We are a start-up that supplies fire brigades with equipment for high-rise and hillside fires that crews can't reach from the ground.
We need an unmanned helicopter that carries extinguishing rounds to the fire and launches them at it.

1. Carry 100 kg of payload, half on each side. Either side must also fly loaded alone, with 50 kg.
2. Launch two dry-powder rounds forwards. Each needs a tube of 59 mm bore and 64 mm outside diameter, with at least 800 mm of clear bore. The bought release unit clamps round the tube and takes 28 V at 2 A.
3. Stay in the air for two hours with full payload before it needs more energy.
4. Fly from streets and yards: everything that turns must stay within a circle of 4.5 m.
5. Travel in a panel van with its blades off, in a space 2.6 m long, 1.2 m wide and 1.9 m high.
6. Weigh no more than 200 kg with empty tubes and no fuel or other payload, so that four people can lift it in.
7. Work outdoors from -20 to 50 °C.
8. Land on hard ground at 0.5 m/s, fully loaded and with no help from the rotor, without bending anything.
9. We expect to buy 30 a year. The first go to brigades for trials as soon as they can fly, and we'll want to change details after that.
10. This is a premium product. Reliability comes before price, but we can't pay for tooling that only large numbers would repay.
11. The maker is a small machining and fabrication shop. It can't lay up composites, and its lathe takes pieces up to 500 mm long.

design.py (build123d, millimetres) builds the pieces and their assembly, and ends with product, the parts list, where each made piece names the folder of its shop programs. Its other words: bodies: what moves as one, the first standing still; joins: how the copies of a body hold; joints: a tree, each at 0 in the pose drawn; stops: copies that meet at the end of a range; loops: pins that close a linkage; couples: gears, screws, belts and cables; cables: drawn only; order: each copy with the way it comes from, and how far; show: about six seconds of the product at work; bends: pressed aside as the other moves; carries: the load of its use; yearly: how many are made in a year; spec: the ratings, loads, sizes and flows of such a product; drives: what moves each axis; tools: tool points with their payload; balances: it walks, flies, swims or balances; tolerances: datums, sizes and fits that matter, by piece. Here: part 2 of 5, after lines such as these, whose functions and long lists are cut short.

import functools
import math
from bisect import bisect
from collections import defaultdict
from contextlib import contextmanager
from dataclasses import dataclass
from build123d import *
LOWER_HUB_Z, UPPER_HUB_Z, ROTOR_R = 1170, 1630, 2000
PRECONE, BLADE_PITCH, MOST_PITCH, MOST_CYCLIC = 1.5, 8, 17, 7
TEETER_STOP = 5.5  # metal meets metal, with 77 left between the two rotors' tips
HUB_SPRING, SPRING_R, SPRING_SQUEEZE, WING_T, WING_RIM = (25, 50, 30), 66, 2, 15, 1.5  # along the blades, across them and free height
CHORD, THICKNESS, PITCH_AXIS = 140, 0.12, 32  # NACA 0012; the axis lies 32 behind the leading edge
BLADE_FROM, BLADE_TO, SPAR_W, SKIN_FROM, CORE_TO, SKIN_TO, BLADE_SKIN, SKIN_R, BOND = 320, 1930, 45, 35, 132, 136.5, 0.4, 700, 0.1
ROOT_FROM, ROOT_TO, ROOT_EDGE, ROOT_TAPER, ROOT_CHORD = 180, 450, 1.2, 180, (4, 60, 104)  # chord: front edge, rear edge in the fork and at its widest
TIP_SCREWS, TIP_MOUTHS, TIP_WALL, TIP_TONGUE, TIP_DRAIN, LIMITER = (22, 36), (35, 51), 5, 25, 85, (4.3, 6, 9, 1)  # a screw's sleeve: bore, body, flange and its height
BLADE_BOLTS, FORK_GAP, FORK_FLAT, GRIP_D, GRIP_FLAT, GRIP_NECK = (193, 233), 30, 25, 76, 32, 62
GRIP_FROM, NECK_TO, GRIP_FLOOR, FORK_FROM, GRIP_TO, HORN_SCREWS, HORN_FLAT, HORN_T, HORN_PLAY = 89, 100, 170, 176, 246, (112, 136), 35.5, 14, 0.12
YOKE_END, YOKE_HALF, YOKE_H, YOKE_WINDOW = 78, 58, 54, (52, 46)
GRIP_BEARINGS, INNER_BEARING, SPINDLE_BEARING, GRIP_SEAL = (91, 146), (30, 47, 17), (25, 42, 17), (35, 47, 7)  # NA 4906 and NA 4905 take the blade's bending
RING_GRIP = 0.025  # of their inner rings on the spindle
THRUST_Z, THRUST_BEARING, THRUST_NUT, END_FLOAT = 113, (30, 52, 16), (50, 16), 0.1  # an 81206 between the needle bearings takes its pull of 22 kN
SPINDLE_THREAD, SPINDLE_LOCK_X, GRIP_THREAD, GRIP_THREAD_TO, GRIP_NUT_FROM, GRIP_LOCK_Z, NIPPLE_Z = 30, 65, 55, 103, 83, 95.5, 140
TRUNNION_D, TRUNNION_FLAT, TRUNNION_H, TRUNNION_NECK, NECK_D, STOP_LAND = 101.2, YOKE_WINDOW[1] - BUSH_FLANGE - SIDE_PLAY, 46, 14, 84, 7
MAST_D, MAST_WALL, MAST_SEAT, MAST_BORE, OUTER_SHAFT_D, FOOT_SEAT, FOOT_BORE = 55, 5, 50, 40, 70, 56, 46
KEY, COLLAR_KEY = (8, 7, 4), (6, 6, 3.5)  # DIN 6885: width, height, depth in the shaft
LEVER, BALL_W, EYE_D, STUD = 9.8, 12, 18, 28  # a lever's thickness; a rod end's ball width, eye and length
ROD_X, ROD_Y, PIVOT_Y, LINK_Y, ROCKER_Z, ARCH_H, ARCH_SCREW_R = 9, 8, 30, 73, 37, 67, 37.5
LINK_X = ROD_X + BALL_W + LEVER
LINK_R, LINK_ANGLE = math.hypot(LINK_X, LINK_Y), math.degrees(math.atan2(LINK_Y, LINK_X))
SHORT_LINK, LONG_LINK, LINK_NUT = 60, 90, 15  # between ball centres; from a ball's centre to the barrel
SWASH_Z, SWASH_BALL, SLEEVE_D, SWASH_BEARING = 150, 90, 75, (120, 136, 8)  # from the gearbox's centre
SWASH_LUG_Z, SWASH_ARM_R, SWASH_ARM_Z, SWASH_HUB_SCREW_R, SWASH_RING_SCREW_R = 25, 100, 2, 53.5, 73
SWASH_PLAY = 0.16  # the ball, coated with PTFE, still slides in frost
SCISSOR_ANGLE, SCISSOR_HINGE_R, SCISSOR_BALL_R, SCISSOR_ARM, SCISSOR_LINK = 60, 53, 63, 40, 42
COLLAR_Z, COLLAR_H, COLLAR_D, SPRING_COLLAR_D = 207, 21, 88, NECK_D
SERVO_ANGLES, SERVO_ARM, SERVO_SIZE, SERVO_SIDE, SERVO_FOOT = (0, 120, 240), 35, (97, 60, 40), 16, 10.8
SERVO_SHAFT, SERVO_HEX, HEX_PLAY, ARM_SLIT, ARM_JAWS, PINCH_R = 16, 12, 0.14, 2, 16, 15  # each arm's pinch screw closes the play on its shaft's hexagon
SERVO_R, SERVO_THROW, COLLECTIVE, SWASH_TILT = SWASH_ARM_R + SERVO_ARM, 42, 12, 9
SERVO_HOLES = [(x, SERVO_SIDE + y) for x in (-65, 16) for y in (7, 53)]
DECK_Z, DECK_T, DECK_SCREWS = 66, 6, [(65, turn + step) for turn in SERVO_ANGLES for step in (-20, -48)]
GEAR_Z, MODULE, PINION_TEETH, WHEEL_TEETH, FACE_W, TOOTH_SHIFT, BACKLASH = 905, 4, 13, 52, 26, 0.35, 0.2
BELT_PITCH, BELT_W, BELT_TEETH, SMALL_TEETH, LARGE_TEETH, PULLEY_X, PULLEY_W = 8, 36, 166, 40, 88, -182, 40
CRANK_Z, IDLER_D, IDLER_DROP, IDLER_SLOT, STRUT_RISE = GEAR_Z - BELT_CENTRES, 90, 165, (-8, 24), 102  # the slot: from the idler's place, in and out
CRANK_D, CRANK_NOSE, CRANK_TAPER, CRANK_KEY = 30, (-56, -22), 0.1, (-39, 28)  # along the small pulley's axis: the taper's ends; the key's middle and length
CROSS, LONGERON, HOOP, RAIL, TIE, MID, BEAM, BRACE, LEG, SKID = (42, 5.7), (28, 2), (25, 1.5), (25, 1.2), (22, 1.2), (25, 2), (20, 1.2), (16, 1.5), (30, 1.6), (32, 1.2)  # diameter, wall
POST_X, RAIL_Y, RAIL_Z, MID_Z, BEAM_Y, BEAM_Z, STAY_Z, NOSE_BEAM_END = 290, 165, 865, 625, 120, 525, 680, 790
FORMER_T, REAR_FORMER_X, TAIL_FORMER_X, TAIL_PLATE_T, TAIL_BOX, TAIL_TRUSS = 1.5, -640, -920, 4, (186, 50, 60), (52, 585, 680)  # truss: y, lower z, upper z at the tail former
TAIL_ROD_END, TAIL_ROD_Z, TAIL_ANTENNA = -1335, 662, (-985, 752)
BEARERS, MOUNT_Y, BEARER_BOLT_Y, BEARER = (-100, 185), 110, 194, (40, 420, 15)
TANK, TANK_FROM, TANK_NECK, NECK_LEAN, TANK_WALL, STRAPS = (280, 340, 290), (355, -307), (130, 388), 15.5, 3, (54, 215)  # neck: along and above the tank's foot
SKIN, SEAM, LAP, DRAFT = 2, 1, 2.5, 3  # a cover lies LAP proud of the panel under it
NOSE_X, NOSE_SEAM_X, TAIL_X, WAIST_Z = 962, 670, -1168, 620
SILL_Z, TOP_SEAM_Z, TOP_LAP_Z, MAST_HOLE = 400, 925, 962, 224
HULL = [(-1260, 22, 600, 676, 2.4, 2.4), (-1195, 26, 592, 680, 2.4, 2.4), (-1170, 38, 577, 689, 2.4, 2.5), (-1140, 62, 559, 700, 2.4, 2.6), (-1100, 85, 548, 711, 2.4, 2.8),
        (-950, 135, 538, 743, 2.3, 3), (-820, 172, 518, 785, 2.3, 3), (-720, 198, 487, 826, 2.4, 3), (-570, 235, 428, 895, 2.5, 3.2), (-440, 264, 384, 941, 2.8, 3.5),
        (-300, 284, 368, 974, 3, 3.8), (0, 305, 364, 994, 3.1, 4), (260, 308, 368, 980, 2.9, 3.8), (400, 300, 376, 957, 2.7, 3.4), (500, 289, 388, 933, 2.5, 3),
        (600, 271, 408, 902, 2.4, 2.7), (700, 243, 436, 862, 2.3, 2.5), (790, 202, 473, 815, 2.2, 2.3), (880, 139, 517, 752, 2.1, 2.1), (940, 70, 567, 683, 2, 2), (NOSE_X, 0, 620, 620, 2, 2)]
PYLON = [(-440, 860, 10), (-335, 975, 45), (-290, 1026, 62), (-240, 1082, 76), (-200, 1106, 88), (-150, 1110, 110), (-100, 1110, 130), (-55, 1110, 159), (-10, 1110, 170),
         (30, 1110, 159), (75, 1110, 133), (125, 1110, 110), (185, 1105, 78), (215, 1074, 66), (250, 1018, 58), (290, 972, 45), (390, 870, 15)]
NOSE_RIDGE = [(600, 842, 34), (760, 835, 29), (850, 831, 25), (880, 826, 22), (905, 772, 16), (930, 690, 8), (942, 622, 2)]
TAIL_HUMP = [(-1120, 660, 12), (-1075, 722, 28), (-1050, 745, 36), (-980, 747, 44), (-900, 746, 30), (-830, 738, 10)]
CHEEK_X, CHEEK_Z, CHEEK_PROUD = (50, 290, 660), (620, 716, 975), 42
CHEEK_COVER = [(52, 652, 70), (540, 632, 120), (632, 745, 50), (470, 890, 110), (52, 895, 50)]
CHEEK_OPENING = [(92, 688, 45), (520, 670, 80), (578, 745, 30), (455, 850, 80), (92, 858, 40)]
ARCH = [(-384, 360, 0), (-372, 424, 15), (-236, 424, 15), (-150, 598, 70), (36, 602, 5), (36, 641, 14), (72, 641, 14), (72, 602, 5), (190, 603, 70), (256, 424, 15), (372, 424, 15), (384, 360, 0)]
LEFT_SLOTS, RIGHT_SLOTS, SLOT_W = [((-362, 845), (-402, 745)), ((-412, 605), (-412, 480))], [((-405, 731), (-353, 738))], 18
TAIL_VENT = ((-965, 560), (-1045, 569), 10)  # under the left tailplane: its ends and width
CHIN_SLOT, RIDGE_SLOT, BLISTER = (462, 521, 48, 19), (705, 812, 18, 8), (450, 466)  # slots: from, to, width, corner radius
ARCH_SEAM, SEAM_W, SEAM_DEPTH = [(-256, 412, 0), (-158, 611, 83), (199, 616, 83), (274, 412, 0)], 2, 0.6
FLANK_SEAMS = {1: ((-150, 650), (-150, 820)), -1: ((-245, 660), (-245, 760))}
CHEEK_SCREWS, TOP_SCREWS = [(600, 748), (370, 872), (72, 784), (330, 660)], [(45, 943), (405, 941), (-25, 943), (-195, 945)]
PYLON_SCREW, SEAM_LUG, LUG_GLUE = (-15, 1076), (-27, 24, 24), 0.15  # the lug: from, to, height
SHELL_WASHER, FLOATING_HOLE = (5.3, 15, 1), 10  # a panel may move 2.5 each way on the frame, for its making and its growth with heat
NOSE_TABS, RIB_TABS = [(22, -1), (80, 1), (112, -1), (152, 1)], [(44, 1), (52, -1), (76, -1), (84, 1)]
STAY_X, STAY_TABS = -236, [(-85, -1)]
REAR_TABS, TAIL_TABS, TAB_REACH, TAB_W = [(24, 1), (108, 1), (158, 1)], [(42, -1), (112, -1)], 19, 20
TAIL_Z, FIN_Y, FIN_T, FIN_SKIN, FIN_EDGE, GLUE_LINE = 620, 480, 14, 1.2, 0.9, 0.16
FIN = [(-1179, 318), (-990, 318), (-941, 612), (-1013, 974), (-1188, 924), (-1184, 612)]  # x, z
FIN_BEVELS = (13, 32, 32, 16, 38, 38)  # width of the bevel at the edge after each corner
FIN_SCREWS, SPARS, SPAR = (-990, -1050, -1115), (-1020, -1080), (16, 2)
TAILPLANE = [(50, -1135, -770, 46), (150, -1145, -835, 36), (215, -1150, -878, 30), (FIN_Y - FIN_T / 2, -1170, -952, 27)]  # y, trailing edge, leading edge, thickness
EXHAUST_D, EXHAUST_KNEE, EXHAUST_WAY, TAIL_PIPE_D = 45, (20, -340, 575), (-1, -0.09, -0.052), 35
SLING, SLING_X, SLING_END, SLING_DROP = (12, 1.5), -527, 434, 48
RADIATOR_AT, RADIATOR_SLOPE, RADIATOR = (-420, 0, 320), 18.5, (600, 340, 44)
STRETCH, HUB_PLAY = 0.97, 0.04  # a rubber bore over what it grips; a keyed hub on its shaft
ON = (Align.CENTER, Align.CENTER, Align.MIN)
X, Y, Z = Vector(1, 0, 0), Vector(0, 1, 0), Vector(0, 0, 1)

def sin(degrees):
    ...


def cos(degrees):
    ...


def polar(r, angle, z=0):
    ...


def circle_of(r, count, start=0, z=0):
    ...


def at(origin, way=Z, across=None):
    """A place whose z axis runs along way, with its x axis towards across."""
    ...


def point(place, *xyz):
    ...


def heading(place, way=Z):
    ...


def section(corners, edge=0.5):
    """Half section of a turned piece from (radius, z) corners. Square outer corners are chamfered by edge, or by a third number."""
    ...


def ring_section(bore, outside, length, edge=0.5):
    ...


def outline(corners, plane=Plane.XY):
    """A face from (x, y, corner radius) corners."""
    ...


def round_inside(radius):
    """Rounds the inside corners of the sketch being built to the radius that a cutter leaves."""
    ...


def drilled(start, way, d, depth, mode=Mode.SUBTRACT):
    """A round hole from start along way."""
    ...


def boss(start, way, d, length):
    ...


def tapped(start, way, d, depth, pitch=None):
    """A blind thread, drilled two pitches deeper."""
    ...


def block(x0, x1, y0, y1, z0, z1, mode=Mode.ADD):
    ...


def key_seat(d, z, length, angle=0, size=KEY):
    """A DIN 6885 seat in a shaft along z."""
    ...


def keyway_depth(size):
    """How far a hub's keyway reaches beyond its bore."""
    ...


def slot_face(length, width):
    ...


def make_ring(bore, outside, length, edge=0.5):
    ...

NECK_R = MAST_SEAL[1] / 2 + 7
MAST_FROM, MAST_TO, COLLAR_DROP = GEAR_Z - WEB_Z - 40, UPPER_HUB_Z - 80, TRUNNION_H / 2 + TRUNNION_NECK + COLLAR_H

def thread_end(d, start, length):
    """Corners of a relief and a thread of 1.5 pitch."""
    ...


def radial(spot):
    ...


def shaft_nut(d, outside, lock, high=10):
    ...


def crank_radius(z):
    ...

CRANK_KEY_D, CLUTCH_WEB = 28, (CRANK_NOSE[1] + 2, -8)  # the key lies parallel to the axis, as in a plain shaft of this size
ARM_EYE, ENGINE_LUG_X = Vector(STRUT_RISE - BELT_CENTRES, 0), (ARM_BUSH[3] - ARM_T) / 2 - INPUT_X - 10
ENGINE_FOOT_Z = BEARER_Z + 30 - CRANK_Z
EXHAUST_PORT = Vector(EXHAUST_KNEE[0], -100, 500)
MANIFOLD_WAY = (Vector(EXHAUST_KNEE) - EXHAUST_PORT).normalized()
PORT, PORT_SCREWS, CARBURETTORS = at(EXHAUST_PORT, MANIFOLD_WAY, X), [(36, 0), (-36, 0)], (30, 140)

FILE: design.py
def make_engine():
    with BuildPart() as engine:
        boss((-118, 0, 0), X, 156, 310)
        boss((190, 0, 0), X, 172, 70)
        with BuildSketch(Plane.XY.offset(-40)):
            with Locations((42, 0)):
                RectangleRounded(226, 150, 55)
        extrude(amount=-150)
        for z in (-192, -206, -220):
            with BuildSketch(Plane.XY.offset(z + 3)):
                with Locations((42, 0)):
                    RectangleRounded(236 if z < -192 else 210, 160 if z < -192 else 134, 58)
            extrude(amount=-14)
        for x in (-12, 96):
            for y in (-20, 20):
                boss((x, y, -230), -Z, 22, 40)
        for x in BEARERS:
            block(x - 18, x + 18, -MOUNT_Y - 20, MOUNT_Y + 20, ENGINE_FOOT_Z, ENGINE_FOOT_Z + 12)
            block(x - 12, x + 12, -60, 60, ENGINE_FOOT_Z, -40)
            for y in (MOUNT_Y, -MOUNT_Y):
                drilled((x, y, ENGINE_FOOT_Z), Z, 9, 12)
        block(ENGINE_LUG_X, -100, -20, 20, STRUT_RISE - 14, STRUT_RISE + 14)
        block(-116, -90, -20, 20, 60, STRUT_RISE + 14)
        drilled((ENGINE_LUG_X, 0, STRUT_RISE), X, 10, 20)
        boss((85, -100, 42), X, 68, 150)  # starter
        for x in CARBURETTORS:
            boss((x, 60, -5), Y, 44, 110)
            boss((x, 125, -55), Z, 52, 105)
        extrude(Pos(0, 0, -CRANK_Z) * PORT * slot_face(96, 62), -50)
        for x, _ in PORT_SCREWS:
            drilled(point(PORT, x, 0, 0) - Z * CRANK_Z, -MANIFOLD_WAY, 8, 16)
        boss((-60, 40, -215), (-1, 0.35, -0.15), HOSE_BORES[0], 60)  # coolant outlet and pump inlet
        boss((-55, -40, -205), (-1, -0.5, 0), HOSE_BORES[1], 55)
        drilled((-118, 0, 0), X, CRANK_D + 0.1, 100)
        drilled((-100, 0, 0), X, 60.1, 20.1)
        drilled(EXHAUST_PORT - Z * CRANK_Z, -MANIFOLD_WAY, EXHAUST_D + 0.4, 20)
    return engine.part


def make_crankshaft():
    """Along the small pulley's axis, from the pulley's inner face."""
    back, end = CRANK_NOSE
    with BuildPart() as shaft:
        revolve(section([(0, -160), (CRANK_D / 2, -160), (CRANK_D / 2, back), (crank_radius(end), end), (0, end)]), Axis.Z)
        boss((0, 0, PULLEY_X + 99.95), -Z, 60, 20)
        tapped((0, 0, end), -Z, 12, 25)
        key_seat(CRANK_KEY_D, *CRANK_KEY)
    return shaft.part


def make_air_filter():
    with BuildPart() as cone:
        revolve(section([(22, 0), (27, 0), (27, 18), (46, 18, 2), *((45 - 0.5 * k + k % 2 * -3, 24 + 5 * k, 0) for k in range(15)), (39, 100, 2), (0, 100), (0, 16), (22, 16)]), Axis.Z)
    return cone.part


def make_engine_mount():
    with BuildPart() as mount:
        Cylinder(20, 30, align=ON)
        boss((0, 0, 0), -Z, 8, 14)
        drilled((0, 0, 30), -Z, 8, 11)
    return mount.part


def make_engine_bearer():
    with BuildPart() as bearer:
        Box(*BEARER, align=(Align.CENTER, Align.CENTER, Align.MAX))
        with Locations([(0, side * y) for y in (MOUNT_Y, BEARER_BOLT_Y) for side in (1, -1)]):
            Hole(4)
    return bearer.part


# ======== Hubs: x along the blades, y along the teeter hinge

def stop_radius(z, teeter):
    """How far from the mast's axis the end of the yoke's window lies, at z from the hinge."""
    return (YOKE_WINDOW[0] - z * sin(teeter)) / cos(teeter)


def trunnion(bore):
    """The cones at both its edges are the yoke's hard stops."""
    half, seat, edge = TRUNNION_H / 2, (bore + HUB_PLAY) / 2, stop_radius(TRUNNION_H / 2, TEETER_STOP)
    with BuildPart() as hub:
        revolve(section([(seat, -half - TRUNNION_NECK), (NECK_D / 2, -half - TRUNNION_NECK), (NECK_D / 2, -half), (edge, -half), (TRUNNION_D / 2, STOP_LAND - half), (TRUNNION_D / 2, half - STOP_LAND),
                         (edge, half), (seat, half)]), Axis.Z)
        Box(TRUNNION_D + 2, 2 * TRUNNION_FLAT, 100, mode=Mode.INTERSECT)
        Box(bore + 2 * keyway_depth(KEY), KEY[0], 100, mode=Mode.SUBTRACT)
        for side in (1, -1):
            drilled(Y * side * TRUNNION_FLAT, -Y * side, 16, TRUNNION_FLAT - bore / 2 + 2)
        if bore == MAST_SEAT:
            for hole in circle_of(ARCH_SCREW_R, 4, 45, half):
                tapped(hole, -Z, 5, 11)
    return hub.part


def make_lower_trunnion():
    return trunnion(OUTER_SHAFT_D)


def make_upper_trunnion():
    return trunnion(MAST_SEAT)


def make_hub_spring():
    """A block of polyurethane, 90 Shore A, at its free height."""
    with BuildPart() as spring:
        Box(*HUB_SPRING, align=ON)
    return spring.part


SPRING_SEAT = COLLAR_DROP - YOKE_H / 2 - HUB_SPRING[2] + SPRING_SQUEEZE  # above the foot of the collar under the trunnion


# Set screws lock the spindles and the teeter pins: where each bears on its thread, and the way to its head
YOKE_LOCKS = [lock for side in (1, -1) for lock in ((point(Rot(0, -side * PRECONE, 0), side * SPINDLE_LOCK_X, 0, SPINDLE_THREAD / 2), heading(Rot(0, -side * PRECONE, 0))),
                                                    (Vector(0, side * (YOKE_WINDOW[1] + 5.5), 10), Z))]


def make_yoke():
    with BuildPart() as yoke:
        with BuildSketch():
            add(outline([(sx * x, sy * y, r) for sx, sy, order in ((1, 1, 1), (-1, 1, -1), (-1, -1, 1), (1, -1, -1)) for x, y, r in [(YOKE_END + 1, 27, 6), (38, YOKE_HALF, 25)][::order]]))
            RectangleRounded(2 * YOKE_WINDOW[0], 2 * YOKE_WINDOW[1], 33, mode=Mode.SUBTRACT)
        extrude(amount=YOKE_H / 2, both=True)
        for side in (1, -1):
            span = Vector(side * cos(PRECONE), 0, sin(PRECONE))
            drilled(span * YOKE_END, span, 44, 4)
            drilled(span * YOKE_END, -span, SPINDLE_THREAD, 36)
            drilled(Y * side * YOKE_HALF, -Y * side, 20, 15)
        for tip, way in YOKE_LOCKS:
            drilled(tip - way * 3, way, 5, 25)
    return yoke.part


def make_teeter_pin():
    cheek = YOKE_HALF - YOKE_WINDOW[1]
    with BuildPart() as pin:
        revolve(section([(0, -cheek - 9.5), (6.98, -cheek - 9.5), (6.98, -cheek), (10, -cheek, 1), (10, -3, 0), (8.8, -3), (8.8, 0), (14, 0), (14, 4), (0, 4)]), Axis.Z)
        for x in (6, -6):
            drilled((x, 0, 4), -Z, 4, 4)
    return pin.part


SPINDLE_COLLAR, SPINDLE_END, THRUST_NUT_Z = YOKE_END + 4, GRIP_BEARINGS[1] + SPINDLE_BEARING[2] + 1, THRUST_Z + THRUST_BEARING[2]
SPINDLE_SEATS = [(GRIP_SEAL[0], SPINDLE_COLLAR, GRIP_BEARINGS[0]), (INNER_BEARING[0] + RING_GRIP, GRIP_BEARINGS[0], THRUST_NUT_Z),
                 (SPINDLE_BEARING[0] + RING_GRIP, GRIP_BEARINGS[1], SPINDLE_END)]  # diameter, from, to
THRUST_NUT_LOCK = polar(SPINDLE_THREAD / 2, 45, THRUST_NUT[1] / 2 + 1)


def make_spindle():
    """Along z from the mast's centre line."""
    root, seats = SPINDLE_THREAD / 2, [(d / 2, z) for d, *ends in SPINDLE_SEATS for z in ends]
    with BuildPart() as spindle:
        revolve(section([(0, YOKE_END - 25), (root, YOKE_END - 25, 1), (root, YOKE_END - 3, 0), (root - 1.2, YOKE_END - 3), (root - 1.2, YOKE_END), (21, YOKE_END), (21, SPINDLE_COLLAR),
                         *seats[:3], *thread_end(SPINDLE_THREAD, THRUST_NUT_Z + 2, GRIP_BEARINGS[1] - THRUST_NUT_Z - 2), *seats[4:], (0, SPINDLE_END)]), Axis.Z)
        for side in (1, -1):
            block(side * 18, side * 24, -15, 15, YOKE_END, SPINDLE_COLLAR, Mode.SUBTRACT)
    return spindle.part


def make_thrust_nut():
    """Backs the whole of the thrust bearing's shaft washer. It is set to the grip's end float, and locked."""
    return shaft_nut(SPINDLE_THREAD, THRUST_NUT[0], THRUST_NUT_LOCK, THRUST_NUT[1])


def make_grip_nut():
    """Holds the seal and the inner bearing, and passes the blade's pull to the thrust bearing. At rest its end wall leans on the inner bearing's inner ring."""
    seat, crest, pilot, wall = INNER_BEARING[1] / 2, GRIP_THREAD / 2, THRUST_BEARING[1] / 2 - 0.02, GRIP_BEARINGS[0] + INNER_BEARING[2]
    with BuildPart() as nut:
        revolve(section([(seat, GRIP_NUT_FROM), (GRIP_NECK / 2, GRIP_NUT_FROM), (GRIP_NECK / 2, GRIP_FROM), (crest - 1.2, GRIP_FROM), (crest - 1.2, GRIP_FROM + 3), (crest, GRIP_FROM + 3, 0),
                         (crest, GRIP_THREAD_TO + 1, 1), (pilot, GRIP_THREAD_TO + 1), (pilot, THRUST_Z), (15.5, THRUST_Z), (15.5, wall + END_FLOAT, 0), (18.5, wall + END_FLOAT), (20.5, wall), (seat, wall)]), Axis.Z)
        for hole in circle_of(GRIP_NECK / 2, 4, 0, (GRIP_NUT_FROM + GRIP_FROM) / 2):
            drilled(hole, -radial(hole), 3, 3)
    return nut.part


def grip_section():
    """The bore is blind, so that the grease stays in."""
    bore, seat, crest, (_, outer), wide = THRUST_BEARING[1] / 2, SPINDLE_BEARING[1] / 2, GRIP_THREAD / 2, GRIP_BEARINGS, SPINDLE_BEARING[2]
    return section([(crest, GRIP_FROM), (GRIP_NECK / 2, GRIP_FROM), (GRIP_NECK / 2, NECK_TO), (GRIP_D / 2, NECK_TO + 4), (GRIP_D / 2, GRIP_TO, 1), (0, GRIP_TO), (0, GRIP_FLOOR), (seat - 2, GRIP_FLOOR),
                    (seat - 2, outer + wide), (seat, outer + wide), (seat, outer), (bore, outer), (bore, GRIP_THREAD_TO + 3, 0.7), (crest + 0.2, GRIP_THREAD_TO + 3), (crest + 0.2, GRIP_THREAD_TO, 0),
                    (crest, GRIP_THREAD_TO, 0)])


def horn_slot():
    """Seen from the leading edge: along the grip, and across."""
    return (Pos(HORN_SCREWS[0], 0) * slot_face(2 * (HORN_SCREWS[1] - HORN_SCREWS[0] + 16), HORN_T + HORN_PLAY)).face()


def grip(pitch):
    """Along z from the mast's centre line, with the horn's slot towards +y; the fork is turned by the blade's pitch."""
    up = polar(1, 180 + pitch)
    with BuildPart() as barrel:
        revolve(grip_section(), Axis.Z)
        across = Plane(origin=(0, 0, 0), x_dir=Z, z_dir=polar(1, 90 + pitch))
        extrude(outline([(FORK_FROM, -FORK_GAP / 2, 5.2), (GRIP_TO + 1, -FORK_GAP / 2), (GRIP_TO + 1, FORK_GAP / 2), (FORK_FROM, FORK_GAP / 2, 5.2)], across), GRIP_D, both=True, mode=Mode.SUBTRACT)
        for side in (1, -1):
            flat = [(GRIP_FROM, GRIP_FLAT), (GRIP_FLOOR - 8, GRIP_FLAT, 20), (FORK_FROM + 2, FORK_FLAT, 12), (GRIP_TO + 1, FORK_FLAT), (GRIP_TO + 1, 40), (GRIP_FROM, 40)]
            extrude(outline([(z, side * h, *r) for z, h, *r in flat], across), GRIP_D, both=True, mode=Mode.SUBTRACT)
        for z in BLADE_BOLTS:
            drilled(up * GRIP_D / 2 + Z * z, -up, 10, GRIP_D)
        extrude(at(Y * HORN_FLAT, Y, Z) * horn_slot(), GRIP_D, dir=Y, mode=Mode.SUBTRACT)
        for z in HORN_SCREWS:
            drilled((0, HORN_FLAT, z), -Y, 6, 12)
        drilled((0, -GRIP_D / 2, GRIP_LOCK_Z), Y, 5, 13)
        drilled((0, -GRIP_D / 2, NIPPLE_Z), Y, 6, 17)
    return barrel.part


def make_lower_grip():
    return grip(BLADE_PITCH)


def make_upper_grip():
    return grip(-BLADE_PITCH)


HORN_BACK = HORN_FLAT + 11


def make_pitch_horn():
    """Its foot fits the grip's slot, whose walls take the link's load off the screws."""
    tip, (first, last) = LINK_X + BALL_W / 2, HORN_SCREWS
    with BuildPart() as horn:
        extrude(outline([(first - 24, HORN_FLAT, 2), (last + 8, HORN_FLAT), (last + 8, HORN_BACK, 2), (first - 9, HORN_BACK, 3.2), (first - 9, HORN_BACK + 10, 12), (tip + 28, LINK_Y + 7, 20),
                         (tip, LINK_Y + 7, 2), (tip, LINK_Y - 7, 2), (tip + 21, LINK_Y - 7, 12), (first - 24, HORN_BACK + 2, 10)]), HORN_T / 2, both=True)
        for x in HORN_SCREWS:
            drilled((x, HORN_BACK, 0), -Y, 6.6, HORN_BACK - HORN_FLAT)
        tapped((tip, LINK_Y, 0), X, 6, 11)
    return horn.part


# ======== Blades: x along the span, leading edge towards +y

def half_thickness(s, chord=CHORD):
    """NACA four-digit half thickness at s behind the leading edge; the trailing edge is left 1.2 thick."""
    u = s / chord
    return 5 * THICKNESS * chord * (0.2969 * math.sqrt(u) - 0.126 * u - 0.3516 * u ** 2 + 0.2843 * u ** 3 - 0.1036 * u ** 4) + 0.6 * u


def aerofoil(place, chord):
    """A symmetric section whose leading edge is at the place's origin and whose chord runs along its x."""
    upper = [Vector(s := chord * (k / 14) ** 2, half_thickness(s, chord)) for k in range(15)]
    points = upper[::-1] + [Vector(p.X, -p.Y) for p in upper[1:]]
    return place * Face(Wire([smooth(points), Edge.make_line(points[-1], points[0])]))


def blade_station(x, leading=PITCH_AXIS):
    return at((x, leading, 0), X, -Y)


def blade_height(s, depth=0):
    """The blade's half thickness. Behind the spar's crest it is the arc that the skins are rolled to, and is given at a depth under the outside."""
    return half_thickness(s) if s < SKIN_FROM else half_thickness(SKIN_FROM) - SKIN_R + math.sqrt((SKIN_R - depth) ** 2 - (s - SKIN_FROM) ** 2)


def tail_section(x, start, end, faces):
    """The section at x between two places along the chord, and between two faces, each given as (side, depth)."""
    a, b = (Edge.make_three_point_arc(*((x, PITCH_AXIS - s, side * blade_height(s, depth)) for s in (start, (start + end) / 2, end))) for side, depth in faces)
    return Face(Wire([a, Edge.make_line(a @ 1, b @ 1), b, Edge.make_line(b @ 0, a @ 0)]))


UNDER_SKINS = [(side, BLADE_SKIN + BOND) for side in (1, -1)]


def make_blade_spar():
    """The solid nose, rebated for the skins. It runs on into the fork, so that both bolts hold it."""
    upper = [Vector(ROOT_FROM, PITCH_AXIS - (s := SKIN_FROM * (k / 10) ** 2), half_thickness(s)) for k in range(11)]
    nose = smooth(upper[::-1] + [Vector(p.X, p.Y, -p.Z) for p in upper[1:]])
    with BuildPart() as spar:
        extrude([Face(Wire([nose, Edge.make_line(nose @ 1, nose @ 0)])), tail_section(ROOT_FROM, SKIN_FROM, SPAR_W, UNDER_SKINS)], BLADE_TO - ROOT_FROM, dir=X)
        with Locations([(x, 0) for x in BLADE_BOLTS]):
            Hole(5, 20)
        for s in TIP_SCREWS:
            tapped((BLADE_TO, PITCH_AXIS - s, 0), -X, 4, 12)
    return spar.part


def make_blade_core():
    with BuildPart() as core:
        extrude(tail_section(BLADE_FROM, SPAR_W + BOND, CORE_TO, UNDER_SKINS), BLADE_TO - TIP_TONGUE - BOND - BLADE_FROM, dir=X)
    return core.part


def make_blade_edge():
    """A bevelled strip between the skins. It closes the tail's box, and is the trailing edge."""
    side = [(s, blade_height(min(s, SKIN_TO), BLADE_SKIN + BOND)) for s in (CORE_TO + BOND, SKIN_TO, CHORD)]
    with BuildPart() as strip:
        extrude(blade_station(BLADE_FROM) * outline(side + [(s, -h) for s, h in side[::-1]]), BLADE_TO - BLADE_FROM, dir=X)
    return strip.part


def make_blade_skin():
    with BuildPart() as sheet:
        extrude(tail_section(BLADE_FROM, SKIN_FROM + BOND, SKIN_TO, [(1, 0), (1, BLADE_SKIN)]), BLADE_TO - BLADE_FROM, dir=X)
    return sheet.part


def root_face(x, s):
    """The height of a root plate's outside, before its flat for the fork is cut."""
    return ROOT_EDGE + blade_height(s) * (1 + (ROOT_TO - x) / ROOT_TAPER)


def root_seat(x, s):
    return blade_height(s) + BOND


def under_curve(x, height):
    """The section at x between the chord's plane and a surface."""
    top = smooth([Vector(x, PITCH_AXIS - (s := (1.5 + 0.3 * k) ** 2), height(x, s)) for k in range(31)])
    feet = [Vector(x, (top @ end).Y, 0) for end in (1, 0)]
    return Face(Wire([top, *Wire.make_polygon([top @ 1, *feet, top @ 0], close=False).edges()]))


def blade_plan(corners):
    """An outline from (x, distance behind the leading edge, radius) corners."""
    return outline([(x, PITCH_AXIS - s, r) for x, s, r in corners])


def root_plate(side):
    """Bonded on spar and skins, it keeps the blade as stiff edgewise up to the fork as it is further out."""
    front, rear, widest = ROOT_CHORD
    plan = [(ROOT_FROM, front, 6), (ROOT_TO, front, 20), (ROOT_TO, SPAR_W, 20), (BLADE_FROM + 30, widest, 30), (BLADE_FROM - 30, widest, 30), (GRIP_TO, rear, 40), (ROOT_FROM, rear, 6)]
    with BuildPart() as doubler:
        loft([under_curve(x, root_face) for x in (ROOT_FROM - 2, ROOT_TO + 2)], ruled=True)
        extrude(blade_plan(plan), FORK_GAP / 2 - 0.05, mode=Mode.INTERSECT)
        extrude(under_curve(ROOT_FROM - 2, root_seat), ROOT_TO, dir=X, mode=Mode.SUBTRACT)
        with Locations([(x, 0) for x in BLADE_BOLTS]):
            Hole(5, 20)
        if side < 0:
            mirror(about=Plane.XY, mode=Mode.REPLACE)
    return doubler.part


def make_left_hand_root_plate():
    return root_plate(1)


def make_right_hand_root_plate():
    return root_plate(-1)


def make_blade_cuff():
    """Fills the room behind the spar, and closes the tail's inner end."""
    start, end, rear = ROOT_FROM, BLADE_FROM - BOND, ROOT_CHORD[1]
    with BuildPart() as cuff:
        extrude(tail_section(start, SPAR_W + BOND, CHORD, [(1, 0), (-1, 0)]), end - start, dir=X)
        extrude(blade_plan([(start, 0, 0), (end, 0, 0), (end, CHORD + 1, 0), (end - 4, CHORD + 1, 0), (GRIP_TO + 12, rear, 40), (start, rear, 0)]), 10, both=True, mode=Mode.INTERSECT)
    return cuff.part


def make_blade_tip():
    """Hollow behind the spar, and drained at its end. Its tongue is bonded between the skins and takes most of its pull; the screws clamp steel sleeves."""
    room = [(SPAR_W + 5, 5.2), (75, 4.8), (112, 2)]
    with BuildPart() as tip:
        loft([aerofoil(blade_station(x, PITCH_AXIS - sweep), CHORD - sweep) for x, sweep in ((BLADE_TO, 0), (BLADE_TO + 35, 10), (ROTOR_R - 12, 30), (ROTOR_R, 55))])
        extrude(tail_section(BLADE_TO - TIP_TONGUE, SPAR_W + BOND, CORE_TO, UNDER_SKINS), TIP_TONGUE, dir=X)
        extrude(blade_station(BLADE_TO - TIP_TONGUE) * outline(room + [(s, -h) for s, h in room[::-1]]), TIP_TONGUE + 50, dir=X, mode=Mode.SUBTRACT)
        drilled((BLADE_TO, PITCH_AXIS - TIP_DRAIN, 0), X, 3, ROTOR_R - BLADE_TO)
        for s, mouth in zip(TIP_SCREWS, TIP_MOUTHS):
            drilled((BLADE_TO, PITCH_AXIS - s, 0), X, LIMITER[1] + 0.3, TIP_WALL)
            drilled((BLADE_TO + TIP_WALL, PITCH_AXIS - s, 0), X, LIMITER[2] + 0.6, ROTOR_R - BLADE_TO)
            extrude(Pos(BLADE_TO + mouth + 20, PITCH_AXIS - s) * slot_face(40, LIMITER[2] + 1), 10, both=True, mode=Mode.SUBTRACT)  # leaves no feather edge at the hole's mouth
    return tip.part


# ======== Pitch controls

ARCH_BORE = FOOT_SEAT + 10.6  # round the nut under it


def make_arch():
    half, base = ROD_X + BALL_W / 2 - 0.1, 18
    with BuildPart() as arch:
        Cylinder(COLLAR_D / 2, base, align=ON)
        with BuildSketch(Plane.YZ):
            with Locations((0, ARCH_H - 39)):
                Circle(39)
            Polygon((-39, base), (39, base), (39, ARCH_H - 39), (-39, ARCH_H - 39), align=None)
            with Locations((0, 0)):
                Rectangle(100, 2 * base, mode=Mode.SUBTRACT)
            add(outline([(-22, base, 5.5), (22, base, 5.5), (22, ARCH_H - 8, 13), (-22, ARCH_H - 8, 13)]), mode=Mode.SUBTRACT)
        extrude(amount=half, both=True)
        drilled((0, 0, 0), Z, ARCH_BORE, 11.5)
        drilled((0, 0, 0), Z, 44, base + 6)
        with Locations(circle_of(ARCH_SCREW_R, 4, 45, base)):
            CounterBoreHole(2.75, 4.6, 5.2)
        for side in (1, -1):
            tapped((side * half, -side * PIVOT_Y, ROCKER_Z), -X * side, 6, 11)
    return arch.part


def lever(eyes):
    """A flat lever from (x, radius round the eye, hole) eyes."""
    with BuildPart() as arm:
        with BuildSketch():
            for (x0, r0, _), (x1, r1, _) in zip(eyes, eyes[1:]):
                s = (r0 - r1) / (x1 - x0)
                c = math.sqrt(1 - s * s)
                Polygon((x0 + r0 * s, -r0 * c), (x1 + r1 * s, -r1 * c), (x1 + r1 * s, r1 * c), (x0 + r0 * s, r0 * c), align=None)
            for x, r, _ in eyes:
                with Locations((x, 0)):
                    Circle(r)
        extrude(amount=LEVER)
        for x, _, d in eyes:
            if d:
                drilled((x, 0, 0), Z, d, LEVER)
    return arm.part


def make_rocker():
    return lever([(ROD_Y - PIVOT_Y, 6.5, 6), (0, 8.5, 10), (LINK_Y - PIVOT_Y, 6.5, 6)])


def make_scissor_arm():
    return lever([(0, 8, 10), (SCISSOR_ARM, 7, 6)])


def make_servo_arm():
    """A screw across its slit tail draws it shut on the shaft."""
    tail = PINCH_R + 5.5
    with BuildPart() as arm:
        add(lever([(0, 12, 0), (SERVO_ARM, 7, 6)]))
        with BuildSketch():
            Circle(12)
            with Locations((-tail / 2, 0)):
                RectangleRounded(tail, ARM_JAWS, 1)
            round_inside(3.2)
        extrude(amount=LEVER)
        with BuildSketch():
            RegularPolygon((SERVO_HEX + HEX_PLAY) / 2, 6, major_radius=False)
            Rectangle(tail + 1, ARM_SLIT, align=(Align.MAX, Align.CENTER))
        extrude(amount=LEVER, mode=Mode.SUBTRACT)
        for side, d in ((1, 5.5), (-1, 5)):
            drilled((-PINCH_R, 0, LEVER / 2), Y * side, d, ARM_JAWS)
    return arm.part


def eye_link(length):
    """A link that is hinged at one end and takes a rod end at the other."""
    with BuildPart() as link:
        with BuildSketch():
            Circle(8)
            with Locations(((length - LINK_NUT) / 2, 0)):
                Rectangle(length - LINK_NUT, 11)
            round_inside(5.5)
        extrude(amount=LEVER / 2, both=True)
        Hole(5)
        tapped((length - LINK_NUT, 0, 0), -X, 6, 15)
    return link.part


def make_guide_link():
    return eye_link(SHORT_LINK)


def make_scissor_link():
    return eye_link(SCISSOR_LINK)


def make_short_barrel():
    return make_ring(6, 11, SHORT_LINK - 2 * LINK_NUT)


def make_long_barrel():
    with BuildPart() as barrel:
        length = LONG_LINK - 2 * LINK_NUT
        revolve(section([(3, 0), (5.5, 0), (5.5, length), (3, length), (3, length - 16), (2.5, length - 16, 0), (2.5, 16, 0), (3, 16)]), Axis.Z)
    return barrel.part


TOP_ARCH_Z, BOTTOM_ARCH_Z = UPPER_HUB_Z + TRUNNION_H / 2, GEAR_Z - COLLAR_Z - COLLAR_H
PUSH_ROD = TOP_ARCH_Z - BOTTOM_ARCH_Z + 2 * (ROCKER_Z - LINK_NUT)


def make_push_rod():
    with BuildPart() as rod:
        revolve(ring_section(5, 10, PUSH_ROD, 0), Axis.Z)
        for z, way in ((0, Z), (PUSH_ROD, -Z)):
            drilled((0, 0, z), way, 6, 16)
    return rod.part


ROD_GUIDE_Z, ROD_GUIDE_H = (TOP_ARCH_Z + BOTTOM_ARCH_Z) / 2, 20
ROD_GUIDE_HOLES = circle_of(13, 2, -math.degrees(math.atan2(ROD_Y, ROD_X)))


def make_rod_guide():
    """Half way up the mast it keeps the push rods from bowing; its holes leave room for the rockers' arcs."""
    with BuildPart() as guide:
        revolve(section([(0, 0), (MAST_D / 2 - MAST_WALL - 0.1, 0, 1), (MAST_D / 2 - MAST_WALL - 0.1, ROD_GUIDE_H, 1), (0, ROD_GUIDE_H)]), Axis.Z)
        with Locations(ROD_GUIDE_HOLES):
            Hole(6.5, ROD_GUIDE_H)
    return guide.part


def make_swash_ball():
    with BuildPart() as ball:
        with BuildSketch(Plane.XZ):
            Circle(SWASH_BALL / 2)
            with Locations(((SLEEVE_D + SWASH_PLAY) / 2 + 20, 0)):
                Rectangle(40, 32, mode=Mode.INTERSECT)
        revolve(axis=Axis.Z)
    return ball.part


HUB_TOP = 12


def make_swash_hub():
    """The turning ring's upper half, with half of the ball's seat."""
    seat, face, top = SWASH_BEARING[0] / 2, LINK_R - BALL_W / 2, SWASH_LUG_Z + 7
    with BuildPart() as hub:
        revolve(section([(44, 0.05), (seat, 0.05), (seat, 4), (seat + 2.2, 4), (seat + 2.2, HUB_TOP, 0), (44.3, HUB_TOP, 0), (44.3, 0.06)], 0.3), Axis.Z)
        with BuildSketch(Plane.XY.offset(HUB_TOP)):
            with PolarLocations((face + 53) / 2, 2):
                RectangleRounded(face - 53, 16, 3)
            with Locations(Rot(0, 0, SCISSOR_ANGLE) * Pos(SCISSOR_BALL_R - 2.5, -BALL_W / 2 - 6)):
                RectangleRounded(19, 12, 3)
        extrude(amount=top - HUB_TOP)
        revolve(ring_section(2 * seat + 4.4, 160, HUB_TOP + 1, 0), Axis.Z, mode=Mode.SUBTRACT)
        Sphere(SWASH_BALL / 2 + 0.05, mode=Mode.SUBTRACT)
        for hole in circle_of(SWASH_HUB_SCREW_R, 4, 25):
            drilled(hole, Z, 4, HUB_TOP)
        for side in (1, -1):
            drilled((side * face, 0, SWASH_LUG_Z), -X * side, 6, face - 53)
        drilled(point(Rot(0, 0, SCISSOR_ANGLE), SCISSOR_BALL_R, -BALL_W / 2, SWASH_LUG_Z), polar(1, SCISSOR_ANGLE - 90), 6, 12)
    return hub.part


def make_swash_cap():
    seat = SWASH_BEARING[0] / 2
    with BuildPart() as cap:
        revolve(section([(44.3, -0.05), (seat, -0.05), (seat, -4), (seat + 2.2, -4), (seat + 2.2, -8), (44.3, -8, 0)], 0.3), Axis.Z)
        Sphere(SWASH_BALL / 2 + 0.05, mode=Mode.SUBTRACT)
        with PolarLocations(SWASH_HUB_SCREW_R, 4, 25):
            Hole(2.25, 20)
    return cap.part


def make_swash_ring():
    reach = SWASH_ARM_R - BALL_W / 2
    with BuildPart() as ring:
        with BuildSketch(Plane.XY.offset(-3.95)):
            Circle(78)
            with PolarLocations(reach - 12, 3):
                RectangleRounded(24, 14, 2)
            round_inside(8)
        extrude(amount=11.95)
        Hole(65.8, 20)
        drilled((0, 0, 4), -Z, SWASH_BEARING[1], 8)
        with PolarLocations(SWASH_RING_SCREW_R, 6, 30):
            Hole(2, 20)
        for angle in SERVO_ANGLES:
            tapped(polar(reach, angle, SWASH_ARM_Z), polar(-1, angle), 6, 11)
    return ring.part


def make_swash_retainer():
    with BuildPart() as plate:
        Cylinder(78.5, 2, align=ON)
        Hole(65.8, 5)
        with PolarLocations(SWASH_RING_SCREW_R, 6, 30):
            Hole(2.25, 5)
    return plate.part


SCISSOR_SIDE = 1.5 * LEVER + 0.2


def collar_plan(d, lug=None, wings=False):
    """lug is the angle of the lug that the scissors hang on; the wings carry the hub springs."""
    with BuildSketch() as plan:
        Circle(d / 2)
        if lug is not None:
            with Locations(Rot(0, 0, lug) * Pos(SCISSOR_HINGE_R - 12, SCISSOR_SIDE + 6)):
                RectangleRounded(40, 12, 2)
        if wings:
            RectangleRounded(2 * (SPRING_R + WING_RIM) + HUB_SPRING[0], HUB_SPRING[1] + 2 * WING_RIM, 3)
        round_inside(12 if wings else 3.2)
    return plan.sketch


def drive_collar(bore, d, keys, size, lug=None, skirt=None):
    """Keyed to the shaft. One with wings has a skirt of that bore, which hangs round what it stands on."""
    with BuildPart() as collar:
        foot = SPRING_SEAT if skirt else 0
        extrude(Pos(0, 0, foot) * collar_plan(d, lug), COLLAR_H - foot)
        if skirt:
            extrude(Pos(0, 0, foot) * collar_plan(d, wings=True), -WING_T)
            drilled((0, 0, 0), -Z, skirt, WING_T)
        drilled((0, 0, 0), Z, bore + HUB_PLAY, COLLAR_H)
        block(bore / 2 + keyway_depth(size), -(bore / 2 + keyway_depth(size)) * (keys - 1), -size[0] / 2, size[0] / 2, 0, COLLAR_H, Mode.SUBTRACT)
        if lug is not None:
            drilled(point(Rot(0, 0, lug), SCISSOR_HINGE_R, SCISSOR_SIDE, COLLAR_H / 2), polar(1, lug + 90), 6, 12)
        if keys == 1:
            for hole in circle_of(ARCH_SCREW_R, 4, 45 + LINK_ANGLE, COLLAR_H):
                tapped(hole, -Z, 5, 11)
    return collar.part


TOP_SKIRT, SPRING_SKIRT = SLEEVE_D + 1, MAST_SEAT + 8


def make_top_collar():
    return drive_collar(OUTER_SHAFT_D, COLLAR_D, 2, KEY, SCISSOR_ANGLE + LINK_ANGLE, TOP_SKIRT)


def make_bottom_collar():
    return drive_collar(FOOT_SEAT, COLLAR_D, 1, COLLAR_KEY, SCISSOR_ANGLE)


def make_spring_collar():
    return drive_collar(MAST_SEAT, SPRING_COLLAR_D, 2, KEY, skirt=SPRING_SKIRT)


def servo_place(angle):
    return Rot(0, 0, angle) * Pos(SERVO_R, 0, DECK_Z + DECK_T + SERVO_SIZE[2] / 2)

def make_servo_deck():
    with BuildPart() as deck:
        with BuildSketch():
            Circle(76)
            for angle in SERVO_ANGLES:
                with Locations(Rot(0, 0, angle) * Pos(SERVO_R - 39, SERVO_SIDE + SERVO_SIZE[1] / 2)):
                    RectangleRounded(126, SERVO_SIZE[1], 7)
            Circle(NECK_R + 0.3, mode=Mode.SUBTRACT)
            with Locations([polar(r, angle) for r, angle in DECK_SCREWS]):
                Circle(2.75, mode=Mode.SUBTRACT)
        extrude(amount=DECK_T)
        for angle in SERVO_ANGLES:
            with Locations([point(Rot(0, 0, angle), SERVO_R + x, y) for x, y in SERVO_HOLES]):
                Hole(2.5, 20)
    return deck.part


def make_servo():
    """About its output shaft, which runs along y."""
    long, wide, high = SERVO_SIZE
    with BuildPart() as servo:
        with Locations((24 - long / 2, SERVO_SIDE + wide / 2)):
            Box(long, wide, high)
        fillet(servo.edges().filter_by(Axis.Z), 6)
        for x, y in SERVO_HOLES:
            drilled((x, y, high / 2), -Z, 5.5, high)
            drilled((x, y, high / 2), -Z, 9.5, high - SERVO_FOOT)
        boss((-25, SERVO_SIDE + wide, 0), Y, 14, 10)
        drilled((0, SERVO_SIDE, 0), Y, SERVO_SHAFT + 0.1, 30)
        drilled((0, SERVO_SIDE + 10, 0), Y, 20.1, 10.1)
    return servo.part


def make_servo_output():
    with BuildPart() as shaft:
        boss((0, BALL_W / 2 + LEVER, 0), Y, SERVO_SHAFT, 28)
        boss((0, SERVO_SIDE + 10.05, 0), Y, 20, 10)
        with BuildSketch(Plane(at((0, BALL_W / 2 + LEVER, 0), -Y, X))):
            RegularPolygon(SERVO_HEX / 2, 6, major_radius=False)
        extrude(amount=LEVER - 0.3)
        drilled((0, BALL_W / 2, 0), Y, 5, 14)
    return shaft.part


# ======== Shell: the pieces lie in the aircraft's frame

SIDE_ANGLES = tuple(81 * k / 52 + 99 * (k / 52) ** 3 for k in range(53))
TOP_ANGLES, CHEEK_ANGLES = SIDE_ANGLES[:27], tuple(range(20, 105, 3))


def through(rows, where, key=lambda x: x):
    """The row at a place, on curves that pass through the rows and never overshoot them."""
    k = min(max(bisect(rows, where, key=lambda row: row[0]) - 1, 0), len(rows) - 2)
    near = [rows[min(max(i, 0), len(rows) - 1)] for i in range(k - 1, k + 3)]
    steps = [key(b[0]) - key(a[0]) for a, b in zip(near, near[1:])]
    h, out = steps[1], []
    t = min(max((key(where) - key(near[1][0])) / h, 0), 1)
    for values in list(zip(*near))[1:]:
        rates = [(b - a) / s if s else (values[2] - values[1]) / h for a, b, s in zip(values, values[1:], steps)]
        p, q = (2 * a * b / (a + b) if a * b > 0 else 0 for a, b in zip(rates, rates[1:]))
        out.append((1 + 2 * t) * (1 - t) ** 2 * values[1] + t * (1 - t) ** 2 * h * p + t * t * (3 - 2 * t) * values[2] + t * t * (t - 1) * h * q)
    return out


def blend(a, b, width):
    """The larger of two sizes, with a fillet where they are within width of each other; the smaller for a negative width."""
    h = max(1 - abs((a - b) / width), 0)
    return (max(a, b) if width > 0 else min(a, b)) + h ** 3 * width / 6


def swell(value, start, peak, end, full):
    """1 at the peak, falling to 0 at start and end."""
    u = (value - peak) / ((end if value > peak else start) - peak)
    return max(1 - abs(u) ** full, 0) ** 2


@functools.cache
def station(x):
    """The hull's row at x, and the crests that stand on it there."""
    crests = [(*through(rows, x), lean, edge, foot) for rows, lean, edge, foot in ((PYLON, 0.27, 70, 70), (NOSE_RIDGE, 0.25, 25, 30), (TAIL_HUMP, 0.35, 25, 25)) if rows[0][0] < x < rows[-1][0]]
    return through(HULL, x, key=lambda v: -math.sqrt(max(NOSE_X - v, 0))), crests


def skin_point(x, angle):
    """A point of the shell's outside: angle runs from 0 on the back, over the left side, to 180 under the belly."""
    (half, belly, back, above, below), crests = station(x)
    s, c = abs(sin(angle)), cos(angle)
    n, high = (above, back - WAIST_Z) if c > 0 else (below, WAIST_Z - belly)
    r = ((s / half) ** n + (abs(c) / high) ** n) ** (-1 / n)
    for top, wide, lean, edge, foot in crests if c > 0.05 else ():
        flank = (wide + lean * (top - WAIST_Z)) / (s + lean * c) * (1 - 0.6 * s ** 8)
        r = blend(r, blend((top - WAIST_Z) / c, flank, -edge), min(foot, r / 4))
    low, crease, top = CHEEK_Z
    along, z = swell(x, *CHEEK_X, 3), WAIST_Z + r * c
    reach = 0.55 + 0.45 * along
    r += CHEEK_PROUD * along * swell(z, crease + (low - crease) * reach, crease, crease + (top - crease) * reach, 2 if z < crease else 3) * s
    return Vector(x, r * sin(angle), WAIST_Z + r * c * (1 - s * sin(DRAFT)))


def skin_normal(x, angle):
    return (skin_point(x, angle + 0.05) - skin_point(x, angle - 0.05)).cross(skin_point(x - 0.05, angle) - skin_point(x + 0.05, angle)).normalized()


def skin_angle(x, z):
    """The angle at which the left side is z high."""
    low, high = 0, 180
    for _ in range(24):
        middle = (low + high) / 2
        low, high = (middle, high) if skin_point(x, middle).Z > z else (low, middle)
    return low


def skin_place(x, angle, depth=0):
    """A place at a depth under the outside, with its z axis pointing out."""
    normal = skin_normal(x, angle)
    return at(skin_point(x, angle) - normal * depth, normal, X)


def smooth(points):
    return Edge.make_spline(points, parameters=list(range(len(points))))


def skin_edge(x, depth, angles):
    """The section at x, at a depth under the outside."""
    points = []
    for angle in angles:
        source = x
        for _ in range(3 if depth else 0):
            source = round(x + depth * skin_normal(source, angle).X, 2)
        spot = skin_point(source, angle) - skin_normal(source, angle) * depth
        points.append(Vector(x, spot.Y, spot.Z))
    return smooth(points)


def stations(start, end):
    """A loft's stations, which run on past both ends."""
    return range(round(start) - 84, round(end) + 85, 14)


@functools.cache
def skin(start, end, angles, depth=0):
    """A patch of the shell's wall. One over the back has both sides."""
    rims = [(skin_edge(x, depth, angles), skin_edge(x, depth + SKIN, angles)) for x in stations(start, end)]
    halves = [[a, Edge.make_line(a @ 1, b @ 1), b] for a, b in rims]
    if angles == TOP_ANGLES:
        return Solid.make_loft([Wire(half + [edge.mirror(Plane.XZ) for edge in half[::-1]]) for half in halves])
    return Solid.make_loft([Wire([a, rim, b, Edge.make_line(b @ 0, a @ 0)]) for a, rim, b in halves])


def hull(start, end, angles, depth):
    """What lies under a patch, solid."""
    edges = [skin_edge(x, depth, angles) for x in stations(start, end)]
    return Solid.make_loft([Wire([edge, Edge.make_line(edge @ 1, edge @ 0)]) for edge in edges])


def nose_surface(depth):
    """The faces of the nose at a depth under the outside, and their rim."""
    reach, rings = NOSE_X - NOSE_SEAM_X + 60, []
    for k in range(44):
        x = NOSE_X - reach * (1 - cos(75 * (44 - k) / 44)) / (1 - cos(75))
        half = [skin_point(x, angle) - skin_normal(x, angle) * depth for angle in SIDE_ANGLES]
        rings.append(Wire([smooth(half), smooth([Vector(p.X, -p.Y, p.Z) for p in half[::-1]])]))
    return Shell.make_loft([*rings, Vertex(NOSE_X - depth, 0, WAIST_Z)]).faces(), rings[0]


def tab_screws(x, tabs):
    """(x, angle) of the screws that go into a former's tabs."""
    return [(x + way * TAB_REACH, angle) for angle, way in tabs]


def lap_screws(spots):
    return [(x, skin_angle(x, z)) for x, z in spots]


PANEL_SCREWS = tab_screws(NOSE_SEAM_X, NOSE_TABS) + tab_screws(0, RIB_TABS) + tab_screws(REAR_FORMER_X, REAR_TABS) + tab_screws(TAIL_FORMER_X, TAIL_TABS)
TANK_PLACES = [Pos(x, 0, BEAM_Z + BEAM[0] / 2 + 1) * Rot(0, 0, turn) for x, turn in zip(TANK_FROM, (0, 180))]
NECK = Pos(TANK_NECK[0], 0, TANK_NECK[1]) * Rot(0, NECK_LEAN, 0)
RADIATOR_PLACE = at(RADIATOR_AT, (sin(RADIATOR_SLOPE), 0, cos(RADIATOR_SLOPE)), -X)
RADIATOR_EYE = point(RADIATOR_PLACE, RADIATOR[0] + 16, 0, 0)


def screw_holes(spots, start, end, sides=(1,), d=5.5):
    """(start, way, diameter, depth) of the holes for those shell screws that lie between two stations."""
    places = [skin_place(x, angle * side, -6) for x, angle in spots if start < x < end for side in sides]
    return [(place.position, -heading(place), d, 12) for place in places]


def frame_screws(side):
    """The screws that hold the shell to the frame, as on the left."""
    return PANEL_SCREWS + [(x, -angle) for x, angle in tab_screws(STAY_X, STAY_TABS) if side < 0]


def filler_hole(end):
    neck = TANK_PLACES[end] * NECK
    return point(neck, 0, 0, 35), -heading(neck), 50, 45


def side_cut(face):
    """What a cutter along y takes from the left side."""
    return Solid.extrude(Plane.XZ.offset(-60) * face, Y * 340)


def slot_between(a, b, wide=SLOT_W):
    a, b = Vector(a), Vector(b)
    return (Location((a + b) / 2, math.degrees(math.atan2((b - a).Y, (b - a).X))) * slot_face((b - a).length + wide, wide)).face()


def panel_seams(front, side):
    """The seams of a side panel, seen from the side: round the arch, and up the rear flank."""
    outer, inner = (outline(ARCH_SEAM).outer_wire().offset_2d(way * SEAM_W / 2, Kind.INTERSECTION) for way in (1, -1))
    return [Face(outer, [inner])] + [slot_between(*FLANK_SEAMS[side], SEAM_W)] * (not front)


def panel_span(front):
    return (0, NOSE_SEAM_X) if front else (TAIL_X, 0)


def panel_openings(front, side):
    """The routed openings of a side panel, seen from the side, and its drilled holes as on the left."""
    start, end = panel_span(front)
    screws = screw_holes(frame_screws(side), start, end, d=FLOATING_HOLE) + screw_holes(lap_screws(CHEEK_SCREWS + TOP_SCREWS), start, end)
    if front:
        return [outline(ARCH), outline(CHEEK_OPENING)], [*screws, filler_hole(0)]
    holes = [*screws, filler_hole(1), (Vector(TAIL_ANTENNA[0], 0, TAIL_ANTENNA[1] + 5), -Z, 28, 24),
             (Vector(RADIATOR_EYE.X, 0, 530), Z, 36, 30), *((Vector(x, 140, TAIL_Z), -Y, SPAR[0] + 2, 70) for x in SPARS)]
    if side < 0:
        holes.append((Vector(SLING_X, 260, STAY_Z), -Y, SLING[0] + 4, 40))
    return [outline(ARCH), *(slot_between(*ends) for ends in ([*LEFT_SLOTS, TAIL_VENT] if side > 0 else RIGHT_SLOTS))], holes


def side_panel(front, side):
    start, end = panel_span(front)
    openings, holes = panel_openings(front, side)
    with BuildPart() as panel:
        add(skin(start, end, SIDE_ANGLES))
        block(start + SEAM / 2, end - SEAM / 2, SEAM / 2, 400, SILL_Z, TOP_LAP_Z, Mode.INTERSECT)
        floor = hull(ARCH_SEAM[0][0], ARCH_SEAM[-1][0], SIDE_ANGLES[24:48], SEAM_DEPTH)
        add([side_cut(face) - floor for face in panel_seams(front, side)], mode=Mode.SUBTRACT)
        add([side_cut(face) for face in openings], mode=Mode.SUBTRACT)
        for hole in holes:
            drilled(*hole)
        if side < 0:
            mirror(about=Plane.XZ, mode=Mode.REPLACE)
    return panel.part


def make_left_front_panel():
    return side_panel(True, 1)


def make_right_front_panel():
    return side_panel(True, -1)


def make_left_rear_panel():
    return side_panel(False, 1)


def make_right_rear_panel():
    return side_panel(False, -1)


def cheek_cover(side):
    with BuildPart() as cover:
        add(skin(CHEEK_X[0], CHEEK_X[2], CHEEK_ANGLES, -LAP))
        add(side_cut(outline(CHEEK_COVER)), mode=Mode.INTERSECT)
        for hole in screw_holes(lap_screws(CHEEK_SCREWS), 0, NOSE_X):
            drilled(*hole)
        if side < 0:
            mirror(about=Plane.XZ, mode=Mode.REPLACE)
    return cover.part


def make_left_cheek_cover():
    return cheek_cover(1)


def make_right_cheek_cover():
    return cheek_cover(-1)


def top_cover_span(front):
    return (0, 540) if front else (-510, 0)


def top_cover_holes(front):
    return [*screw_holes(lap_screws([*TOP_SCREWS, PYLON_SCREW]), *top_cover_span(front), (1, -1)), filler_hole(0 if front else 1)]


def top_cover(front):
    start, end = top_cover_span(front)
    with BuildPart() as cover:
        add(skin(start, end, TOP_ANGLES, -LAP))
        block(start + SEAM / 2, end + 20 if front else -SEAM / 2, -400, 400, TOP_SEAM_Z, LOWER_HUB_Z, Mode.INTERSECT)
        drilled(Z * LOWER_HUB_Z, -Z, MAST_HOLE, 150)
        for hole in top_cover_holes(front):
            drilled(*hole)
    return cover.part


def make_front_top_cover():
    return top_cover(True)


def make_rear_top_cover():
    return top_cover(False)


def seam_lug(side):
    """Glued under the front top cover, it reaches across the seam and carries a nut for the rear one."""
    start, end, high = SEAM_LUG
    with BuildPart() as lug:
        add(skin(0, end, SIDE_ANGLES[4:24], SKIN - LAP + LUG_GLUE))
        block(start, end, 0, 400, PYLON_SCREW[1] - high / 2, PYLON_SCREW[1] + high / 2, Mode.INTERSECT)
        for hole in screw_holes(lap_screws([PYLON_SCREW]), start, end):
            drilled(*hole)
        if side < 0:
            mirror(about=Plane.XZ, mode=Mode.REPLACE)
    return lug.part


def make_left_seam_lug():
    return seam_lug(1)


def make_right_seam_lug():
    return seam_lug(-1)


def nose_slot(low, high, wide, radius):
    """Seen from ahead."""
    return outline([(y * wide / 2, z, radius) for y, z in ((1, low), (1, high), (-1, high), (-1, low))])


def make_nose_cone():
    (outside, rim), (inside, inner_rim) = nose_surface(0), nose_surface(SKIN)
    with BuildPart() as nose:
        add(Solid(Shell([*outside, *inside, *Shell.make_loft([rim, inner_rim], ruled=True).faces()])))
        block(NOSE_SEAM_X + SEAM / 2, NOSE_X + 10, -400, 400, 0, 1000, Mode.INTERSECT)
        for slot in (CHIN_SLOT, RIDGE_SLOT):
            extrude(Plane.YZ * nose_slot(*slot), NOSE_X, dir=X, mode=Mode.SUBTRACT)
        for hole in screw_holes(PANEL_SCREWS, NOSE_SEAM_X, NOSE_X, (1, -1), FLOATING_HOLE):
            drilled(*hole)
    return nose.part


def make_blister():
    x, angle = BLISTER[0], skin_angle(*BLISTER)
    with BuildPart() as blister:
        loft([Face(skin_place(x, angle, depth) * Wire(Edge.make_ellipse(long, wide))) for depth, long, wide in ((6, 52, 36), (-3, 42, 28), (-7, 32, 20), (-9, 18, 10))])
        add(hull(x - 30, x + 30, tuple(round(angle) + step for step in range(-18, 19, 3)), -0.15), mode=Mode.SUBTRACT)
    return blister.part


def make_tail_cap():
    (half, belly, back, *_), _ = station(TAIL_X)
    with BuildPart() as cap:
        loft([Face(at((TAIL_X - aft, 0, (belly + back) / 2 + rise), X, Z) * Wire(Edge.make_ellipse((back - belly) / 2 * size, half * size))) for aft, size, rise in ((0, 1.02, 0), (12, 0.86, 5), (24, 0.55, 17))])
        drilled((TAIL_X, 0, TAIL_ROD_Z), -X, TIE[0] + 0.2, 30)
        drilled((TAIL_X, 0, TAIL_ROD_Z - 40), -X, 40, 10)
    return cap.part


# ======== Tail

def tailplane_section(y, trailing, leading, thick, wall=0):
    """A section with its thickest place near the spars."""
    chord = leading - trailing
    upper = [Vector(leading - wall * 1.5 - (chord - wall * 12) * u, y, (thick / 2 - wall) * h) for u, h in ((0, 0), (0.02, 0.33), (0.1, 0.66), (0.25, 0.92), (0.45, 1), (0.65, 0.9), (0.85, 0.5), (1, 0.08))]
    points = [Z * TAIL_Z + p for p in upper[::-1] + [Vector(p.X, y, -p.Z) for p in upper[1:]]]
    return Face(Wire([smooth(points), Edge.make_line(points[-1], points[0])]))


def tailplane(rows):
    """Hollow before, between and behind two solid beams that the spars run in."""
    with BuildPart(mode=Mode.PRIVATE) as room:
        loft([tailplane_section(*row, 2) for row in rows], ruled=len(rows) < 3)
        for x in SPARS:
            block(x - 11, x + 11, 0, FIN_Y, TAIL_Z - 30, TAIL_Z + 30, Mode.SUBTRACT)
        block(FIN_SCREWS[-1] - 9, FIN_SCREWS[0] + 9, TAILPLANE[-1][0] - 16, FIN_Y, TAIL_Z - 30, TAIL_Z + 30, Mode.SUBTRACT)
    with BuildPart(mode=Mode.PRIVATE) as wing:
        loft([tailplane_section(*row) for row in rows], ruled=len(rows) < 3)
        add(room.part, mode=Mode.SUBTRACT)
        for x in SPARS:
            drilled((x, 0, TAIL_Z), Y, SPAR[0] + 0.4, SPAR_END + 2)
    return wing.part


SPAR_END, SPAR_SCREW_Y = TAILPLANE[-1][0] - 25, TAILPLANE[2][0] + 40


def tailplane_root(side):
    with BuildPart() as root:
        add(tailplane(TAILPLANE[:3]))
        add(hull(TAILPLANE[2][1], TAILPLANE[0][2], SIDE_ANGLES, -0.6), mode=Mode.SUBTRACT)
        if side < 0:
            mirror(about=Plane.XZ, mode=Mode.REPLACE)
    return root.part


def make_left_tailplane_root():
    return tailplane_root(1)


def make_right_tailplane_root():
    return tailplane_root(-1)


def make_tailplane():
    with BuildPart() as wing:
        add(tailplane(TAILPLANE[2:]))
        for x in FIN_SCREWS:
            drilled((x, TAILPLANE[-1][0], TAIL_Z), -Y, 6, 12)
        for x in SPARS:
            drilled((x, SPAR_SCREW_Y, TAIL_Z - 20), Z, 5.5, 40)
            for side in (1, -1):
                drilled((x, SPAR_SCREW_Y, TAIL_Z + side * 11), Z * side, 11, 10)
    return wing.part


def fin_dish(side, drop=0):
    """The solid under one skin of a fin, about the fin's middle plane: x along the aircraft, y up."""
    corners = [Vector(x, z - TAIL_Z) for x, z in FIN]
    inward = [Z.cross(b - a).normalized() for a, b in zip(corners, corners[1:] + corners[:1])]
    insets = [(n.cross(Z) * FIN_BEVELS[k - 1] - inward[k - 1].cross(Z) * FIN_BEVELS[k]) / inward[k - 1].cross(n).Z for k, n in enumerate(inward)]
    rings = [[corner + inset * size + Z * side * (FIN_EDGE + (FIN_T / 2 - FIN_EDGE) * size - drop) for corner, inset in zip(corners, insets)] for size in (-0.8, 1)]
    return Solid.make_loft([Wire.make_polygon(ring) for ring in rings], ruled=True)


def fin_outline():
    return outline([(x, z - TAIL_Z, 4) for x, z in FIN])
